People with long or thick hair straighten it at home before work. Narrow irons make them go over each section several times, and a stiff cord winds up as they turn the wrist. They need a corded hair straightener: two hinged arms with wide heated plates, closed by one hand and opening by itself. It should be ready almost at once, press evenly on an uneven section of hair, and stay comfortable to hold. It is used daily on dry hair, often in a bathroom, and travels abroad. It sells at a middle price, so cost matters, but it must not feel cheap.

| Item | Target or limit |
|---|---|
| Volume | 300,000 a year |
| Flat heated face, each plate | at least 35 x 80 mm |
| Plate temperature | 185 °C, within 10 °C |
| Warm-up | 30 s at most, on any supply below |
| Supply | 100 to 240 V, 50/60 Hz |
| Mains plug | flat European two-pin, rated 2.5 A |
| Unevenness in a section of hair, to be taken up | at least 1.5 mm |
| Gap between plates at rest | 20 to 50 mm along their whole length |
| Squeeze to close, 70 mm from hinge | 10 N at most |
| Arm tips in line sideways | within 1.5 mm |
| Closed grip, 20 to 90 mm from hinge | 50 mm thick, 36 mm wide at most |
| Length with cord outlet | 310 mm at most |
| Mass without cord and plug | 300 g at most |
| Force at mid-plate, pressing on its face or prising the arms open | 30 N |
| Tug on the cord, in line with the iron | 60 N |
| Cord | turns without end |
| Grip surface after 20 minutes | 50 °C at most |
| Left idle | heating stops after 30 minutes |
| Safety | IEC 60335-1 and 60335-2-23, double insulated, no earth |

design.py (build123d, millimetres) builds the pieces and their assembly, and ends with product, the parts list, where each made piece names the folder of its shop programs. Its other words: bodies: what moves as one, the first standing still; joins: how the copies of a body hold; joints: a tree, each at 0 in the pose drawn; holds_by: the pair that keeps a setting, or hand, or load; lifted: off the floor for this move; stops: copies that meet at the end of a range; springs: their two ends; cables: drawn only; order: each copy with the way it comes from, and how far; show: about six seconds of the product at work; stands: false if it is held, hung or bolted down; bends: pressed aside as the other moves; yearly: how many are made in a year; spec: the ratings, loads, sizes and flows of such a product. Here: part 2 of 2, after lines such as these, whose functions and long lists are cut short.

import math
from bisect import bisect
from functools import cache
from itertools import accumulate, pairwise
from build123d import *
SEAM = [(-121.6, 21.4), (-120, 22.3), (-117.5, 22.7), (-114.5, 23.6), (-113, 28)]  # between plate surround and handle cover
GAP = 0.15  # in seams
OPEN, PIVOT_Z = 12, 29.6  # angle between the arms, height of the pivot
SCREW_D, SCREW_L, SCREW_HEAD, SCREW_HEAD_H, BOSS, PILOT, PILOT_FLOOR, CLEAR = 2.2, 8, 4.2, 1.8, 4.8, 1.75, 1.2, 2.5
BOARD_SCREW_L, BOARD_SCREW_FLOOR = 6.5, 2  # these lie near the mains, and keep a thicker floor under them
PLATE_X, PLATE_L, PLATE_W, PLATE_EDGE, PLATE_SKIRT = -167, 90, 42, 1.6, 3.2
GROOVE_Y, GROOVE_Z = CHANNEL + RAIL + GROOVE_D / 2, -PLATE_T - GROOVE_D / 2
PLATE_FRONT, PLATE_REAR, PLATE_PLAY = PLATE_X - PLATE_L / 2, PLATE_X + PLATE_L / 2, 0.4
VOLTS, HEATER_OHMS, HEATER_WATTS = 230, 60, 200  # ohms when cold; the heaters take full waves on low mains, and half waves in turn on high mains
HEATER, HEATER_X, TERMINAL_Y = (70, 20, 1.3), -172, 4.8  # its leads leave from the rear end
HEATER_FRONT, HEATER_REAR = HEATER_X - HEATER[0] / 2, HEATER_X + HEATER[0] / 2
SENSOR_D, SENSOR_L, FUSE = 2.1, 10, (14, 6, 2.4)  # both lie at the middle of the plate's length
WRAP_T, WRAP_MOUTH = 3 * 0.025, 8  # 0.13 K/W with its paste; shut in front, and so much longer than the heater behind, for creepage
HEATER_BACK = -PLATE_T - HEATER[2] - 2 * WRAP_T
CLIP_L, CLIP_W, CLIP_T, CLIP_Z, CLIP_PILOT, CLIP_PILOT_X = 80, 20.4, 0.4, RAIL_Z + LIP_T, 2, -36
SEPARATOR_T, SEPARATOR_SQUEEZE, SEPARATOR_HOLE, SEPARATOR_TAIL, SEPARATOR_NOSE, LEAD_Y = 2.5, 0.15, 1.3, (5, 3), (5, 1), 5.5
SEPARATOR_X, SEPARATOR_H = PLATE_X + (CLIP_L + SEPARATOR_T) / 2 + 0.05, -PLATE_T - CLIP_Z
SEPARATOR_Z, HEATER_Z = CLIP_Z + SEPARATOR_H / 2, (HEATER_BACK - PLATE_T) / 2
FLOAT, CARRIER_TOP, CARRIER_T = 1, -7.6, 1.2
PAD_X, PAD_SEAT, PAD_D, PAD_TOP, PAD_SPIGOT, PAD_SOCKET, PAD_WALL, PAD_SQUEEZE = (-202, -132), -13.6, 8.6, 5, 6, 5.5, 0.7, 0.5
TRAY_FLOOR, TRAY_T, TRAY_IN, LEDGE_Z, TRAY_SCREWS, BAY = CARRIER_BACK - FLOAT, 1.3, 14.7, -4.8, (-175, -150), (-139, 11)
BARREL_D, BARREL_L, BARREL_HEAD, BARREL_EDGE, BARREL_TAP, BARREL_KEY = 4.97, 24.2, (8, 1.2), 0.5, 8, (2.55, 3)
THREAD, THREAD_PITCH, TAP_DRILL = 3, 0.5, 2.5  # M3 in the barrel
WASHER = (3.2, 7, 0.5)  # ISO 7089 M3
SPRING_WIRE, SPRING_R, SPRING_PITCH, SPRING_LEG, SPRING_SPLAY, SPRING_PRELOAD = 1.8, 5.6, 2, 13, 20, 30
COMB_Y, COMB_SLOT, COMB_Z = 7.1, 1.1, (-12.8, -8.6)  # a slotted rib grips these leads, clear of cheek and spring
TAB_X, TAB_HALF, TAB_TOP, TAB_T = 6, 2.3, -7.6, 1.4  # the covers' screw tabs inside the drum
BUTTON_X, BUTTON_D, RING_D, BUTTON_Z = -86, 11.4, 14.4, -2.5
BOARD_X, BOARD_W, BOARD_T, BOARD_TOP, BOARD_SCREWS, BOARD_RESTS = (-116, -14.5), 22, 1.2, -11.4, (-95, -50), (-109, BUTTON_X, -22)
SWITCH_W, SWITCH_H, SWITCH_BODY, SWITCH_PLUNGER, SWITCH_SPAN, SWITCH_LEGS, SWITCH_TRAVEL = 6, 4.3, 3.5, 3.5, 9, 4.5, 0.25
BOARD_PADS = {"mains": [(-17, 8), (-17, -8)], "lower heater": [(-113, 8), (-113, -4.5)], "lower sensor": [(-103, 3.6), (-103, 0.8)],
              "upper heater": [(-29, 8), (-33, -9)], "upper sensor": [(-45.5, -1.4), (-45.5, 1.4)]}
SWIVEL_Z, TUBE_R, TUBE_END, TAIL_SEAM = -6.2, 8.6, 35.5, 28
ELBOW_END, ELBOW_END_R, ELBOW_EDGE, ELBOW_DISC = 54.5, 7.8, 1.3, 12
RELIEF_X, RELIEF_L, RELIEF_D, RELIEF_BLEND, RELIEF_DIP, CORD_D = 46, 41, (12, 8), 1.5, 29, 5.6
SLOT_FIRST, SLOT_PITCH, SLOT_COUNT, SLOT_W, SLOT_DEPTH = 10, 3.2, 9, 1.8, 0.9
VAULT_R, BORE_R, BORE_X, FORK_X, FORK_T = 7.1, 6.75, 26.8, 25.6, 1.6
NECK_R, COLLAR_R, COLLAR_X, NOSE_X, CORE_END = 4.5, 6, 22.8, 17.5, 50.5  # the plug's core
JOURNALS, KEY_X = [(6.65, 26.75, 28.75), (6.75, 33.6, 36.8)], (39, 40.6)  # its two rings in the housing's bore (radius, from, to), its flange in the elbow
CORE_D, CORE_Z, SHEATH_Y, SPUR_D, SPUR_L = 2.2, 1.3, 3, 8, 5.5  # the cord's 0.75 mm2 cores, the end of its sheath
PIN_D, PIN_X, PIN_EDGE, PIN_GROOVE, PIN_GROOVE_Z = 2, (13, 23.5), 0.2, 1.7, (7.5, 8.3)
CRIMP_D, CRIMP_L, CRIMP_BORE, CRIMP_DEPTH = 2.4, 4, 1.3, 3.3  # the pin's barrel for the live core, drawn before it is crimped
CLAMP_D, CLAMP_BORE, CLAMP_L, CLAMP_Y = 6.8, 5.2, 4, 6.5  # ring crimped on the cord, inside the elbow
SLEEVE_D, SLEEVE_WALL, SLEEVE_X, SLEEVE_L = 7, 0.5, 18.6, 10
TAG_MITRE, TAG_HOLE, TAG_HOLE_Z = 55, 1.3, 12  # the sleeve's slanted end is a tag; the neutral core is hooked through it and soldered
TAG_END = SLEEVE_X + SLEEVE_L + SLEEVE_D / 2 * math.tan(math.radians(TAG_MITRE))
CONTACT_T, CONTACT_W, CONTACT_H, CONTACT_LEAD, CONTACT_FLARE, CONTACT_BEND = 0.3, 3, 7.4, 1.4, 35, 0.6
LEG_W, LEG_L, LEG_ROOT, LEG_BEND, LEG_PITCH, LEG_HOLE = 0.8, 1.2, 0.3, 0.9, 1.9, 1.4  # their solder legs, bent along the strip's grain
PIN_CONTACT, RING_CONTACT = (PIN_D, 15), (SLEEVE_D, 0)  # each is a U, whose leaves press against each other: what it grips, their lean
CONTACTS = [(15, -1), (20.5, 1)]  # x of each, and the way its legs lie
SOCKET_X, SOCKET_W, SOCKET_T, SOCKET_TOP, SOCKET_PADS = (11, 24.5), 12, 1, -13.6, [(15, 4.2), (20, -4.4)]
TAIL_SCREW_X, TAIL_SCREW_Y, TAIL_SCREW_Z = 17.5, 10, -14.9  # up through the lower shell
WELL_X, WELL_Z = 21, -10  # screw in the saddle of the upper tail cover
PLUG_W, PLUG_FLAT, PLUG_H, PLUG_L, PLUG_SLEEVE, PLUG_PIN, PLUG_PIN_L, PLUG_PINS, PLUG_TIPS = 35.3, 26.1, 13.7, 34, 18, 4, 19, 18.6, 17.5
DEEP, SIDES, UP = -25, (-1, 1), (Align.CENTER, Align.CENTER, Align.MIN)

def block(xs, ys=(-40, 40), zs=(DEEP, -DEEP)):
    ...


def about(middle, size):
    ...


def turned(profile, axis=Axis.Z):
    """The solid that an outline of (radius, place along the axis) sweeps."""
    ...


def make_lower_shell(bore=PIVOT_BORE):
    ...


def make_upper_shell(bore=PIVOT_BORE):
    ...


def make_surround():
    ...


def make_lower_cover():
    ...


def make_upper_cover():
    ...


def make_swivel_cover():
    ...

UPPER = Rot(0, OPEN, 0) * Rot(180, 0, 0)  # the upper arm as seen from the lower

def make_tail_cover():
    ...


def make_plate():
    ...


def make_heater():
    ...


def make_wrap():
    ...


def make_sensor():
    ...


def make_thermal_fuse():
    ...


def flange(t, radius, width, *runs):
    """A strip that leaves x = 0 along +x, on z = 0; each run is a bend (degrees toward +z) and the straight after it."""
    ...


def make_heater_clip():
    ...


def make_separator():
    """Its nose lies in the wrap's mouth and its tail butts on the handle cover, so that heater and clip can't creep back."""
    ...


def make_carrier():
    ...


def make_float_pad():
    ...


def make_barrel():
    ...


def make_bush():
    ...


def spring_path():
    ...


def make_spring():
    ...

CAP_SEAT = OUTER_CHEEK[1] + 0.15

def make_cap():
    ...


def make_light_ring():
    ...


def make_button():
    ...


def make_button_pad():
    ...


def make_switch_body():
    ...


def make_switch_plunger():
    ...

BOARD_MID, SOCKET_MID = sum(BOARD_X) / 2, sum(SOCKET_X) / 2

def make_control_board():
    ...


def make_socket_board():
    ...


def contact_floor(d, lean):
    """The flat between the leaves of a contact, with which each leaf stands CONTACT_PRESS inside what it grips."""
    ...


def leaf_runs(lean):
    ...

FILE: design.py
def make_contact(d=PIN_D, lean=PIN_CONTACT[1]):
    floor = contact_floor(d, lean)
    with BuildPart() as contact:
        with BuildSketch():
            Rectangle(CONTACT_W, floor)
            with Locations([(0, y) for y in about(0, LEG_PITCH)]):
                Rectangle(CONTACT_W / 2 + LEG_ROOT, LEG_W, align=(Align.MIN, Align.CENTER))
        extrude(amount=CONTACT_T)
        add([Rot(0, 0, 90 * s) * Pos(floor / 2, 0) * flange(CONTACT_T, CONTACT_BEND, CONTACT_W, *leaf_runs(lean)) for s in SIDES])
        add([Pos(CONTACT_W / 2 + LEG_ROOT, y) * flange(CONTACT_T, LEG_BEND, LEG_W, (-90, LEG_L)) for y in about(0, LEG_PITCH)])
    return contact.part


def make_ring_contact():
    return make_contact(*RING_CONTACT)

def plug_body():
    """The outside of the swivel plug's core: a spine with rings, and a spur round the end of the cord's sheath."""
    nose, outline = SLEEVE_D / 2, []
    for r, x0, x1 in ((COLLAR_R, COLLAR_X, FORK_X - FORK_T / 2 - 0.35), *JOURNALS, (COLLAR_R, *KEY_X)):
        outline += [(NECK_R if outline else nose, x0), (r, x0 + 0.05), (r, x1 - 0.05), (NECK_R, x1)]
    with BuildPart() as body:
        add(turned([(0, NOSE_X), (nose - 0.3, NOSE_X + 0.05), (nose, NOSE_X + 0.6), *outline, (NECK_R, CORE_END - 0.1), (0, CORE_END)], Axis.X))
        add(Solid.make_cylinder(SPUR_D / 2, SPUR_L, Plane((RELIEF_X, 0, 0), z_dir=(0, -1, 0))))
    return body.part


PIN_SEAT, SLEEVE_SEAT = Pos(PIN_X[0], 0, 0) * Rot(0, 90, 0), Pos(SLEEVE_X, 0, 0) * Rot(0, 90, 0)
CLAMP_SEAT = Pos(RELIEF_X, -CLAMP_Y, 0) * Rot(90, 0, 0)
CORD_CORES = {colour: [(x, 0, z), (RELIEF_X - SHEATH_Y, 0, side * CORE_Z), (RELIEF_X, -SHEATH_Y, side * CORE_Z)]  # from its contact to the sheath
              for colour, x, z, side in (("brown", PIN_X[1] + CRIMP_L, 0, -1), ("blue", TAG_END - 0.5, SLEEVE_D / 2 - CORE_D / 2 - 0.1, 1))}


def sheath():
    return Solid.make_cylinder(CORD_D / 2, RELIEF_L, Plane((RELIEF_X, -SHEATH_Y, 0), z_dir=(0, -1, 0)))


def wired_contacts():
    """What the core is moulded over: pin and sleeve, joined to the cord's two cores."""
    with BuildPart() as wired:
        add([PIN_SEAT * make_plug_pin(), SLEEVE_SEAT * make_plug_sleeve(), sheath()])
        for start, bend, end in CORD_CORES.values():
            with BuildLine():
                Spline(start, bend, tangents=[(1, 0, 0), (1, 0, 0)])
                TangentArc(bend, end, tangent=(1, 0, 0))
            with BuildSketch(Plane.YZ.offset(start[0])):
                with Locations(start[1:]):
                    Circle(CORE_D / 2)
            sweep()
        add(Solid.make_cylinder(CRIMP_BORE / 2, CRIMP_DEPTH, Plane.YZ.offset(PIN_X[1] + CRIMP_L - CRIMP_DEPTH)))  # the live copper
        add(block((SLEEVE_X + TAG_HOLE_Z - 1, TAG_END), about(0, 1.6), (2, SLEEVE_D / 2 + 0.1)))  # the neutral copper in its solder
    return wired.part


def make_plug_core():
    with BuildPart() as core:
        add(plug_body())
        add(wired_contacts(), mode=Mode.SUBTRACT)
    return core.part


def pin_outline(barrel=CRIMP_L, hollow=CRIMP_DEPTH):
    r, neck, top = PIN_D / 2, PIN_X[1] - PIN_X[0], PIN_X[1] - PIN_X[0] + barrel
    bore = [(CRIMP_BORE / 2, top), (CRIMP_BORE / 2, top - hollow)] if hollow else []
    return [(0, 0), (r - PIN_EDGE, 0), (r, PIN_EDGE), (r, neck - PIN_EDGE), (CRIMP_D / 2, neck), (CRIMP_D / 2, top), *bore, (0, top - hollow)]


def make_plug_pin():
    with BuildPart() as pin:
        add(turned(pin_outline()))
        add(turned([(PIN_GROOVE / 2, z) for z in PIN_GROOVE_Z] + [(PIN_D, z) for z in PIN_GROOVE_Z[::-1]]), mode=Mode.SUBTRACT)  # keys it in the core
    return pin.part


def make_plug_sleeve():
    with BuildPart() as sleeve:
        Cylinder(SLEEVE_D / 2, 2 * SLEEVE_L, align=UP)
        Hole(SLEEVE_D / 2 - SLEEVE_WALL)
        split(bisect_by=Plane(Pos(0, 0, SLEEVE_L) * Rot(0, TAG_MITRE, 0)), keep=Keep.BOTTOM)
        with Locations((-SLEEVE_D / 2, 0, TAG_HOLE_Z)):
            Cylinder(TAG_HOLE / 2, 4 * SLEEVE_WALL, rotation=(0, 90, 0), mode=Mode.SUBTRACT)
    return sleeve.part


def plug_and_cord():
    """What the elbow is moulded over: the finished core, the cord and its clamp."""
    return plug_body() + sheath() + CLAMP_SEAT * make_cord_clamp()


@cache
def make_elbow():
    start, (root, tip) = TUBE_END + 2 * GAP, (d / 2 for d in RELIEF_D)
    with BuildPart() as elbow:
        add(turned([(0, start), (TUBE_R, start), (ELBOW_END_R, ELBOW_END), (0, ELBOW_END)], Axis.X))
        fillet(elbow.faces().sort_by(Axis.X)[-1].edges(), ELBOW_EDGE)
        add(Solid.make_cone(root, tip, RELIEF_L, Plane((RELIEF_X, 0, 0), x_dir=(1, 0, 0), z_dir=(0, -1, 0))))
        fillet(elbow.edges(Select.NEW), RELIEF_BLEND)
        fillet(elbow.faces().sort_by(Axis.Y)[0].edges(), 0.6)
        with BuildSketch(Plane.YZ.offset(ELBOW_END)):
            Circle(ELBOW_DISC / 2)
        extrude(amount=-0.3, mode=Mode.SUBTRACT)
        for turn, first, count in ((-45, SLOT_FIRST, SLOT_COUNT), (45, SLOT_FIRST + SLOT_PITCH / 2, SLOT_COUNT - 1)):
            with BuildSketch(Plane(Pos(RELIEF_X, 0, 0) * Rot(0, turn, 0))):  # two rows of slots, staggered with the other two
                for far in (first + k * SLOT_PITCH for k in range(count)):
                    with Locations([(s * (root + (tip - root) * far / RELIEF_L - SLOT_DEPTH + 2), -far) for s in SIDES]):
                        SlotOverall(4, SLOT_W)
            extrude(amount=root, both=True, mode=Mode.SUBTRACT)
        add(plug_and_cord(), mode=Mode.SUBTRACT)
    return elbow.part


# Bought parts
def pan_screw(d, length, head_d, head_h, point):
    with BuildPart() as screw:
        add(turned([(0, head_h), (head_d / 2, head_h), (head_d / 2, 0), (d / 2, 0), (d / 2, point - length), (max(d / 2 - point, 0.2), -length), (0, -length)]))
        fillet(screw.faces().sort_by(Axis.Z)[-1].edges(), 0.45 * head_h)
        with BuildSketch(Plane.XY.offset(head_h)):
            Rectangle(head_d / 2, d / 4)
            Rectangle(d / 4, head_d / 2)
        extrude(amount=-head_h / 2, mode=Mode.SUBTRACT)
    return screw.part


def make_screw():
    return pan_screw(SCREW_D, SCREW_L, SCREW_HEAD, SCREW_HEAD_H, 1.75)  # pan head screw for plastics, 2.2 x 8


def make_board_screw():
    return pan_screw(SCREW_D, BOARD_SCREW_L, SCREW_HEAD, SCREW_HEAD_H, 1.75)


def make_hinge_screw():
    return pan_screw(THREAD, 6, 5.6, 2.4, 0.35)  # ISO 7045 M3 x 6; it seats on the barrel's end, and leaves the cheeks free

def make_washer():
    with BuildPart() as washer:
        Cylinder(WASHER[1] / 2, WASHER[2], align=UP)
        Hole(WASHER[0] / 2)
    return washer.part


def make_cord_clamp():
    with BuildPart() as clamp:
        Cylinder(CLAMP_D / 2, CLAMP_L, align=UP)
        Hole(CLAMP_BORE / 2)
    return clamp.part


def make_mains_plug():
    with BuildPart() as plug:
        for z, wide, flat, high in ((0, PLUG_W, PLUG_FLAT, PLUG_H), (19, PLUG_W, PLUG_FLAT, PLUG_H), (PLUG_L, 17, 11, 10)):
            with BuildSketch(Plane.XY.offset(z)) as outline:
                Polygon((-wide / 2 - 0.4, 0), (-flat / 2, -high / 2), (flat / 2, -high / 2),
                        (wide / 2 + 0.4, 0), (flat / 2, high / 2), (-flat / 2, high / 2), align=None)
                fillet(outline.vertices(), 2)
        loft(ruled=True)
        with Locations((0, 0, PLUG_L)):
            Cone(4.8, 4, PLUG_SLEEVE, align=UP)
        lean = math.degrees(math.atan((PLUG_PINS - PLUG_TIPS) / 2 / PLUG_PIN_L))  # the pins lean together, to grip in the socket
        with Locations([Pos(s * PLUG_TIPS / 2, 0, -PLUG_PIN_L) * Rot(0, s * lean, 0) for s in SIDES]):
            Cylinder(PLUG_PIN / 2, PLUG_PIN_L + 1, align=UP)
        fillet(plug.edges().filter_by_position(Axis.Z, -PLUG_PIN_L - 1, 0.5 - PLUG_PIN_L), 1.4)
    return plug.part


# Places in the product
LOWER_ARM = Pos(0, 0, PIVOT_Z)
UPPER_ARM = LOWER_ARM * UPPER
ARMS = (LOWER_ARM, UPPER_ARM)
SWIVEL = LOWER_ARM * Pos(0, 0, SWIVEL_Z) * Rot(RELIEF_DIP, 0, 0)
SPRING = LOWER_ARM * Rot(0, -SPRING_SPLAY, 0) * Plane((0, 0, 0), (0, 0, -1), (0, -1, 0)).location
NEAR_SIDE = LOWER_ARM * Rot(90, 0, 0)  # z along the pivot, toward -y
PLUG = Pos(150, -98, PLUG_H / 2) * Plane((0, 0, 0), (0, 1, 0), (-1, 0, 0)).location

if __name__ == "__main__":
    surround, plate, carrier, pad, screw, board_screw, cap = make_surround(), make_plate(), make_carrier(), make_float_pad(), make_screw(), make_board_screw(), make_cap()
    heater, wrap, sensor, fuse, clip, separator = make_heater(), make_wrap(), make_sensor(), make_thermal_fuse(), make_heater_clip(), make_separator()
    assembly = Compound(children=[
        LOWER_ARM * make_lower_shell(),  # Lower shell-1
        UPPER_ARM * make_upper_shell(),  # Upper shell-1
        *[arm * surround for arm in ARMS],  # Plate surround
        LOWER_ARM * make_lower_cover(),  # Lower cover-1
        UPPER_ARM * make_upper_cover(),  # Upper cover-1
        LOWER_ARM * make_swivel_cover(),  # Swivel cover-1
        UPPER_ARM * make_tail_cover(),  # Tail cover-1
        *[arm * Pos(PLATE_X, 0, 0) * plate for arm in ARMS],  # Plate
        *[arm * Pos(PLATE_X, 0, 0) * carrier for arm in ARMS],  # Carrier
        *[arm * Pos(HEATER_X, 0, HEATER_BACK + WRAP_T) * heater for arm in ARMS],  # Heater
        *[arm * Pos(HEATER_FRONT, 0, HEATER_Z) * wrap for arm in ARMS],  # Heater wrap
        *[arm * Pos(PLATE_X, GROOVE_Y, GROOVE_Z) * sensor for arm in ARMS],  # Thermistor
        *[arm * Pos(PLATE_X, 0, HEATER_BACK - FUSE[2]) * fuse for arm in ARMS],  # Thermal fuse
        *[arm * Pos(PLATE_X, 0, CLIP_Z) * clip for arm in ARMS],  # Heater clip
        *[arm * Pos(SEPARATOR_X, 0, SEPARATOR_Z) * Plane.YZ.location * separator for arm in ARMS],  # Wire separator
        *[arm * Pos(x, 0, PAD_SEAT) * pad for arm in ARMS for x in PAD_X],  # Float pad
        *[arm * Pos(x, 0, TRAY_FLOOR) * screw for arm in ARMS for x in TRAY_SCREWS],  # Tray screw
        *[arm * Pos(-TAB_X, 0, TAB_TOP) * screw for arm in ARMS],  # Cover screw
        *[UPPER_ARM * Pos(x, 0, z) * screw for x, z in ((TAB_X, TAB_TOP), (WELL_X, WELL_Z))],  # Cover screw
        *[LOWER_ARM * Pos(TAIL_SCREW_X, s * TAIL_SCREW_Y, TAIL_SCREW_Z) * Rot(180, 0, 0) * screw for s in SIDES],  # Cover screw
        *[LOWER_ARM * Pos(x, 0, BOARD_TOP) * board_screw for x in BOARD_SCREWS],  # Board screw
        LOWER_ARM * Pos(BOARD_MID, 0, BOARD_TOP - BOARD_T) * make_control_board(),  # Control board-1
        LOWER_ARM * Pos(BUTTON_X, 0, BOARD_TOP) * make_switch_body(),  # Switch body-1
        LOWER_ARM * Pos(BUTTON_X, 0, BOARD_TOP) * make_switch_plunger(),  # Switch plunger-1
        LOWER_ARM * Pos(BUTTON_X, 0, BOARD_TOP + SWITCH_H) * make_button(),  # Button-1
        LOWER_ARM * Pos(BUTTON_X, 0, BOARD_TOP + SWITCH_H) * make_button_pad(),  # Button pad-1
        LOWER_ARM * Pos(BUTTON_X, 0, BOARD_TOP) * make_light_ring(),  # Light ring-1
        SPRING * make_spring(),  # Spring-1
        NEAR_SIDE * make_bush(),  # Bush-1
        NEAR_SIDE * Pos(0, 0, -BARREL_L / 2) * make_barrel(),  # Barrel-1
        NEAR_SIDE * Pos(0, 0, BARREL_L / 2) * make_washer(),  # Washer-1
        NEAR_SIDE * Pos(0, 0, BARREL_L / 2 + WASHER[2]) * make_hinge_screw(),  # Hinge screw-1
        *[LOWER_ARM * Rot(90 * s, 0, 0) * Pos(0, 0, CAP_SEAT) * cap for s in (1, -1)],  # Hinge cap
        LOWER_ARM * Pos(SOCKET_MID, 0, SOCKET_TOP - SOCKET_T) * make_socket_board(),  # Socket board-1
        LOWER_ARM * Pos(CONTACTS[0][0], 0, SOCKET_TOP) * Rot(0, 0, 180) * make_contact(),  # Contact-1
        LOWER_ARM * Pos(CONTACTS[1][0], 0, SOCKET_TOP) * make_ring_contact(),  # Ring contact-1
        SWIVEL * make_plug_core(),  # Swivel core-1
        SWIVEL * PIN_SEAT * make_plug_pin(),  # Contact pin-1
        SWIVEL * SLEEVE_SEAT * make_plug_sleeve(),  # Contact sleeve-1
        SWIVEL * CLAMP_SEAT * make_cord_clamp(),  # Cord clamp-1
        SWIVEL * make_elbow(),  # Cord elbow-1
        PLUG * make_mains_plug(),  # Mains plug-1
    ])


def at(place, *point):
    return [round(v, 3) for v in (place * Pos(*point)).position]


def way(place, *direction):
    return at(Rot(*place.orientation), *direction)


def wire(d, colour, *runs, cover="PFA plastic"):
    """A wire through runs of (body, place, points); at each point it heads from the one before to the one after."""
    points = [(body, Vector(at(place, *p))) for body, place, run in runs for p in run]
    spots = [points[0][1], *(p for _, p in points), points[-1][1]]
    heads = [((p - a).normalized() if p != a else Vector()) + ((b - p).normalized() if p != b else Vector()) for a, p, b in zip(spots, spots[1:], spots[2:])]
    return {"d": d, "finish": f"{colour} {cover}", "through": [[body, list(p), list(h.normalized())] for (body, p), h in zip(points, heads)]}


def wiring():
    """Live runs through thermal fuse and heater to a triac. The upper arm's four leads pass behind the spring, in the hood's channel and the comb;
    their slack, which lets that arm lie beside during assembly, waves in its hollow handle.

    The iron is class II and has no earth: the leads in the arms have reinforced insulation, and wrap and sleeves have three layers."""
    fuse, mouth, low = PLATE_X + FUSE[0] / 2, HEATER_REAR + WRAP_MOUTH, HEATER_BACK - FUSE[2] / 2
    out = {s: [*((x, s * LEAD_Y, SEPARATOR_Z) for x in about(SEPARATOR_X, SEPARATOR_T)), (PLATE_REAR - 0.8, s * LEAD_Y, -6.8), (PLATE_REAR + 1, s * LEAD_Y, -9.3)] for s in SIDES}
    leads = [(1.2, "brown", [(fuse, 2, low), (mouth - 6, 2, low), (mouth - 2, LEAD_Y - 0.5, low), *out[1]]),
             (1.2, "white", [(HEATER_REAR, -TERMINAL_Y, HEATER_Z), (mouth - 0.5, -TERMINAL_Y, HEATER_Z), *out[-1]]),
             *((0.6, "yellow", [*((x, GROOVE_Y - 0.2, GROOVE_Z + s) for x in (PLATE_X + SENSOR_L / 2, mouth - 2, mouth)), (mouth + 2.5 + s, GROOVE_Y - 0.3, -4.8),
                                (mouth + 3.5 + s, GROOVE_Y + 1, -7), (mouth + 4.5 + s, GROOVE_Y - 1, -8.4), (PLATE_REAR + 1, 8.5 + s, -9.3)]) for s in (0.35, -0.35))]
    link = [(fuse, -2, low), (mouth - 12, -2, low), (mouth - 4, 0, low), (mouth, 2, low), (mouth + 1.2, 3.8, low + 0.8), (mouth - 0.5, TERMINAL_Y, HEATER_Z), (HEATER_REAR, TERMINAL_Y, HEATER_Z)]
    wires = []
    for name, arm in zip(("lower", "upper"), ARMS):
        module, pads = f"{name} plate", BOARD_PADS[f"{name} heater"] + BOARD_PADS[f"{name} sensor"]
        wires.append(wire(1.2, "white", (module, arm, link)))
        for (d, colour, start), (px, py), lane, level in zip(leads, pads, (2.9, 5.1, 3.8, 4.3), (-7.6, -8.9, -9.9, -10.6)):
            runs = [(module, arm, start)]
            if name == "upper":
                slack = [(x, 4 - lane + y, -11) for x, y in ((-106, 0), (-96, 8), (-86, -8), (-76, 8), (-66, -8), (-56, 0))]
                runs.append(("upper arm", arm, [*slack, (-40, -lane, -12), (-16, -lane, -12), (-6, -lane, -11), (2, -lane, -7.6)]))
                runs.append(("frame", LOWER_ARM, [(7.8, lane, 0), (7.4, lane, -5), (3, COMB_Y - 0.5, level - 1.8), (0, COMB_Y, level - 1.8),
                                                  (-9, COMB_Y, level), (-18, 6 - lane, -7), (px + 5, py, -7.2)]))
            wires.append(wire(d, colour, *runs, ("frame", LOWER_ARM, [(px - (1 if name == "lower" else -1), py, BOARD_TOP + 2), (px, py, BOARD_TOP)])))
    for colour, (sx, sy), (px, py) in zip(("brown", "blue"), SOCKET_PADS, BOARD_PADS["mains"]):
        s, under = math.copysign(1, py), BOARD_TOP - BOARD_T
        wires.append(wire(1.4, colour, ("frame", LOWER_ARM, [(sx, sy, SOCKET_TOP), (sx - 1.5, sy, -11.6), (10, s * 4, -11.6), (2, s * 4, -14.5), (-3, s * 4.5, -15),
                                                             (-7, s * 7.4, -15), (-12, s * 7.4, -15), (px + 1, py, under - 2), (px, py, under)])))
    for colour, (start, bend, end) in CORD_CORES.items():
        run = [(RELIEF_X, -SHEATH_Y - 1, end[2]), end, bend, (bend[0] - 2, *bend[1:]), (start[0] + 1, *start[1:]), start]
        wires.append(wire(CORE_D, colour, ("swivel", SWIVEL, run), cover="plastic"))
    return [*wires, wire(CORD_D, "black", ("swivel", SWIVEL, [(RELIEF_X, -SHEATH_Y, 0), (RELIEF_X, 1 - RELIEF_L, 0), (RELIEF_X, -RELIEF_L - 1, 0)]),
                         ("frame", Pos(0, 0, CORD_D / 2), [(48.5, -45, 0), (54, -57, 0), (63, -70, 0), (77, -89, 0)]),
                         ("frame", PLUG, [(0, 0, PLUG_L + PLUG_SLEEVE + 5), (0, 0, PLUG_L + PLUG_SLEEVE)]), cover="plastic")]


def copies(name, *numbers):
    return [f"{name}-{n}" for n in numbers]


def put(names, arm=LOWER_ARM, side=(0, 0, 1), travel=30):
    return {"put": names, "from": way(arm, *side), "travel": travel}


def head_steps(n):
    """The plate module of arm n is built aside, and its front tab slid into the surround. Heater, fuse and clip go into the plate as one pack."""
    arm = ARMS[n - 1]
    pack = [{"put": [f"Heater-{n}"]}, put([f"Heater wrap-{n}"], arm, (-1, 0, 0), PLATE_L), *(put([f"{name}-{n}"], arm, (0, 0, -1)) for name in ("Thermal fuse", "Heater clip"))]
    module = [{"put": [f"Plate-{n}"]}, {"group": f"heater {n}", "steps": pack},
              *(put([name], arm, (1, 0, 0), PLATE_L) for name in (f"@heater {n}", f"Thermistor-{n}", f"Wire separator-{n}")), put([f"Carrier-{n}"], arm, (-1, 0, 0), PLATE_L + 5)]
    return [put(copies("Float pad", 2 * n - 1, 2 * n), arm), put([f"Plate surround-{n}"], arm), put(copies("Tray screw", 2 * n - 1, 2 * n), arm),
            {"group": f"module {n}", "steps": module}, {"put": [f"@module {n}"], "path": [way(arm, 4, 0, 0), way(arm, 0, 0, 30)]}]


def cover_steps(name, n):
    """A handle cover's toes go under the tray, and its rear is swung down and screwed."""
    arm = ARMS[n - 1]
    return [{"put": [name], "turn": {"at": at(arm, SEAM[0][0], 0, -1), "axis": way(arm, 0, -1, 0), "angle": 14},
             "path": [way(arm, 4, 0, 1), way(arm, 0, 0, 30)]}, put([f"Cover screw-{n}"], arm)]


def made(folder, material, finish, **more):
    return {"folder": folder, "material": material, "finish": finish, **more}


BLACK, CASE, HOT = "#1e1f22 plastic", "PBT-GF30 V0", "PPS-GF40"
TAPPING, TACT = {"bought": f"TAPPING {SCREW_D}x{SCREW_L}"}, "tactile switch 6 x 6 x 4.3, surface mount, 1.6 N"
MODULE = ("Carrier", "Plate", "Heater", "Heater wrap", "Thermistor", "Thermal fuse", "Heater clip", "Wire separator")
LEG_TIPS = [at(SPRING, *p) for p in (spring_path()[0] @ 0, spring_path()[2] @ 1)]

product = {
    "name": "Wide-plate hair straightener",
    "yearly": 300000,
    "pieces": {
        "Lower shell": made("lower_shell", CASE, BLACK),
        "Upper shell": made("upper_shell", CASE, BLACK),
        "Plate surround": made("plate_surround", HOT, BLACK),
        "Lower cover": made("lower_cover", HOT, BLACK),
        "Upper cover": made("upper_cover", HOT, BLACK),
        "Swivel cover": made("swivel_cover", CASE, BLACK),
        "Tail cover": made("tail_cover", CASE, BLACK),
        "Plate": made("plate", "aluminium 6063-T6", "#6a6b66 paint"),  # a sol-gel ceramic coat
        "Carrier": made("carrier", HOT, BLACK),
        "Heater clip": made("heater_clip", "stainless spring steel 301", "stainless steel", flexible=True),
        "Wire separator": made("wire_separator", "silicone", "#a8402c rubber"),
        "Float pad": made("float_pad", "silicone", "grey rubber"),  # 40 Shore A
        "Control board": made("control_board", "FR4", "green plastic"),
        "Socket board": made("socket_board", "FR4", "green plastic"),
        "Button": made("button", "PC V0", BLACK),
        "Button pad": made("button_pad", "silicone", "grey rubber"),  # 70 Shore A
        "Light ring": made("light_ring", "PC V0", "white plastic"),  # opal; the lamps shine up through it
        "Spring": made("spring", "spring steel", "blackened steel"),
        "Bush": made("bush", "PA6", "white plastic"),
        "Barrel": made("barrel", "brass C360", "brass",
                       threads=[{"male": False, "d": THREAD, "pitch": THREAD_PITCH, "from": [0, 0, BARREL_L], "to": [0, 0, BARREL_L - BARREL_TAP]}]),
        "Hinge cap": made("hinge_cap", "ABS", "nickel"),
        "Contact": made("contact", "phosphor bronze", "silver", flexible=True),
        "Ring contact": made("ring_contact", "phosphor bronze", "silver", flexible=True),
        "Swivel core": made("swivel_core", "PA6-GF30 V0", BLACK),
        "Contact pin": made("contact_pin", "brass C260", "silver"),
        "Contact sleeve": made("contact_sleeve", "brass C260", "silver"),
        "Cord elbow": made("cord_elbow", "TPU", BLACK),
        "Heater": {"bought": f"ceramic heater 70 x 20 x 1.3, {HEATER_WATTS} W, {HEATER_OHMS} ohm cold, for 110 V or half waves of {VOLTS} V", "material": "alumina ceramic", "finish": "white ceramic", "grams": 7},
        "Heater wrap": {"bought": "insulating sleeve, shut at one end, three layers of 25 um heat-conducting polyimide film, 3 kV", "material": "polyimide", "finish": "#c8861e plastic", "grams": 0.4},
        "Thermistor": {"bought": "NTC thermistor 100k 1%, in a 3 kV boot of heat-conducting silicone", "material": "silicone", "finish": "grey rubber", "grams": 0.07},
        "Thermal fuse": {"bought": "thermal fuse 240 C, 250 V 5 A, in a 3 kV sleeve, three layers of 25 um heat-conducting polyimide film", "material": "ceramic", "finish": "#c8861e plastic", "grams": 0.8},
        "Switch body": {"bought": TACT, "material": "pa6", "finish": "black plastic", "grams": 0.25},
        "Switch plunger": {"bought": TACT, "material": "pom", "finish": "grey plastic", "grams": 0.025},
        "Cord clamp": {"bought": f"crimp ring for a {CORD_D} mm cord", "material": "brass", "finish": "brass", "grams": 0.5},
        "Mains plug": {"bought": "European flat mains plug 2.5 A, 2.7 m round cord 2 x 0.75 mm2", "material": "pvc", "finish": "black plastic", "grams": 14},  # grams without the cord
        "Tray screw": TAPPING, "Cover screw": TAPPING, "Board screw": {"bought": f"TAPPING {SCREW_D}x{BOARD_SCREW_L}"},
        "Hinge screw": {"bought": "ISO7045 M3x6"},
        "Washer": {"bought": "ISO7089 M3"},
    },
    "bodies": {  # socket board, light ring, barrel and bush have play in the frame
        "frame": ["Lower shell-1"],
        "upper arm": ["Upper shell-1", "Plate surround-2", "Upper cover-1", "Tail cover-1",
                      *copies("Float pad", 3, 4), *copies("Tray screw", 3, 4), *copies("Cover screw", 2, 3, 4)],
        "lower plate": [f"{name}-1" for name in MODULE],
        "upper plate": [f"{name}-2" for name in MODULE],
        "button": ["Button-1", "Button pad-1", "Switch plunger-1"],
        "swivel": ["Swivel core-1", "Contact pin-1", "Contact sleeve-1", "Cord clamp-1", "Cord elbow-1"],
    },
    "joins": [  # there is also heat paste on heater, wrap, fuse and thermistor, and thread-lock on the hinge screw
        *([f"Hinge cap-{n}", "Lower shell-1", "snap"] for n in (1, 2)),
        *([f"{name}-{n}", f"Plate-{n}", "press"] for name in ("Wire separator", "Thermistor") for n in (1, 2)),
        *([contact, "Socket board-1", "solder"] for contact in ("Contact-1", "Ring contact-1")),
        ["Button pad-1", "Button-1", "press"],
        ["Switch body-1", "Control board-1", "solder"],
        *(["Swivel core-1", insert, "overmould"] for insert in ("Contact pin-1", "Contact sleeve-1")),
        *(["Cord elbow-1", insert, "overmould"] for insert in ("Swivel core-1", "Cord clamp-1")),
    ],
    "joints": [
        # A hard squeeze goes 0.7 degrees further, while both plates sink
        {"name": "squeeze", "type": "hinge", "on": "frame", "moves": "upper arm", "at": at(LOWER_ARM, 0, 0, 0), "axis": [0, -1, 0], "range": [0, OPEN]},
        # The plates also tilt; two pads each return them to their stop, and keep no setting
        *({"name": f"{name} float", "type": "slide", "on": on, "moves": f"{name} plate", "at": at(arm, PLATE_X, 0, CARRIER_TOP), "axis": way(arm, 0, 0, -1),
           "range": [0, FLOAT], "holds_by": [f"Float pad-{2 * n}", f"Carrier-{n}"]}
          for n, name, on, arm in ((1, "lower", "frame", LOWER_ARM), (2, "upper", "upper arm", UPPER_ARM))),
        # This is the travel to the click; the button has play above it, and goes on against its pad until its feet stand on the board
        {"name": "press", "type": "slide", "on": "frame", "moves": "button", "at": at(LOWER_ARM, BUTTON_X, 0, BUTTON_Z), "axis": [0, 0, -1], "range": [0, SWITCH_TRAVEL]},
        # The cord's own twist turns it, against the light drag of the contacts
        {"name": "swivel", "type": "hinge", "on": "frame", "moves": "swivel", "at": at(SWIVEL, BORE_X, 0, 0), "axis": [1, 0, 0], "lifted": True, "holds_by": "hand"},
    ],
    "stops": [  # at rest each carrier's rear tab also lies under the handle cover
        {"joint": "squeeze", "at": 0, "between": ["Tail cover-1", "Swivel cover-1"]},
        {"joint": "squeeze", "at": OPEN, "between": ["Plate-2", "Plate-1"]},
        *({"joint": f"{name} float", "at": end, "between": [f"Carrier-{n}", f"Plate surround-{n}"]} for n, name in ((1, "lower"), (2, "upper")) for end in (0, FLOAT)),
    ],
    "springs": [{"copy": "Spring-1", "from": ["frame", LEG_TIPS[0]], "to": ["upper arm", LEG_TIPS[1]]}],
    "bends": [*([f"Float pad-{k}", f"Carrier-{(k + 1) // 2}"] for k in (1, 2, 3, 4)),
              ["Contact-1", "Contact pin-1"], ["Ring contact-1", "Contact sleeve-1"]],
    "cables": wiring(),

    "order": [  # all leads are soldered to the boards before these go in, and the finished upper arm lies beside on its leads
        {"put": ["Lower shell-1"]},
        *head_steps(1),
        {"group": "board", "steps": [{"put": ["Control board-1"]}, put(["Switch body-1", "Switch plunger-1"])]},
        put(["@board"]), put(copies("Board screw", 1, 2)),
        {"group": "button", "steps": [{"put": ["Button-1"]}, put(["Button pad-1"], side=(0, 0, -1))]},
        put(["@button"]), put(["Light ring-1"]),
        *cover_steps("Lower cover-1", 1),
        {"group": "spring", "steps": [{"put": ["Spring-1"]}, put(["Bush-1"], side=(0, -1, 0))]},
        {"put": ["@spring"], "path": [[3, 0, 1.1], [0, 0, 35]]},
        {"group": "socket", "steps": [{"put": ["Socket board-1"]}, put(["Contact-1", "Ring contact-1"])]},
        put(["@socket"]),
        # Pin and sleeve are wired in the open, on a cord that comes with its mains plug; then core and elbow are moulded over them
        {"group": "cord", "steps": [{"put": ["Contact pin-1", "Contact sleeve-1"]},
                                    *(put([name], side=(1, 0, 0)) for name in ("Swivel core-1", "Cord clamp-1", "Cord elbow-1"))]},
        {"group": "swivel", "steps": [{"put": ["Swivel cover-1"]}, put(["@cord"], side=(1, 0, 0))]},
        put(["@swivel"]), put(copies("Cover screw", 5, 6), side=(0, 0, -1)),
        {"group": "upper arm", "steps": [{"put": ["Upper shell-1"]}, *head_steps(2), *cover_steps("Upper cover-1", 2),
                                         put(["Tail cover-1"], UPPER_ARM), put(copies("Cover screw", 3, 4), UPPER_ARM)]},
        put(["@upper arm"], UPPER_ARM, (0, 0, -1)),
        put(["Barrel-1"], side=(0, 1, 0), travel=35), put(["Washer-1"], side=(0, -1, 0)), put(["Hinge screw-1"], side=(0, -1, 0)),
        put(["Hinge cap-1"], side=(0, -1, 0)), put(["Hinge cap-2"], side=(0, 1, 0)),
        put(["Mains plug-1"]),
    ],
    "show": [
        {"move": {"press": SWITCH_TRAVEL}, "seconds": 0.4},
        {"light": True, "move": {"press": 0}, "seconds": 0.6},
        {"move": {"squeeze": OPEN}, "seconds": 1.2},
        {"move": {"lower float": FLOAT, "upper float": FLOAT}, "seconds": 0.5},
        {"move": {"swivel": -70}, "seconds": 1},
        {"move": {"lower float": 0, "upper float": 0, "swivel": 0}, "seconds": 1},
        {"move": {"squeeze": 0}, "seconds": 1.2},
    ],
    "stands": False,  # it is held in the hand, and laid on its side
    # The watts are drawn while warming, and "hot" is the heaters' peak then; the plates are held at 185 C
    "spec": {"volts": VOLTS, "watts": 2 * HEATER_WATTS, "grams": 250, "hot": dict.fromkeys(copies("Heater", 1, 2) + copies("Heater wrap", 1, 2), 215),
             "loads": [*({"on": f"Plate-{n}", "newtons": 30, "way": way(arm, 0, 0, -1)} for n, arm in enumerate(ARMS, 1)),  # hair between the plates, or the arms prised open
                       {"on": "Cord elbow-1", "newtons": 60, "way": [1, 0, 0]}]},  # a tug on the cord
}
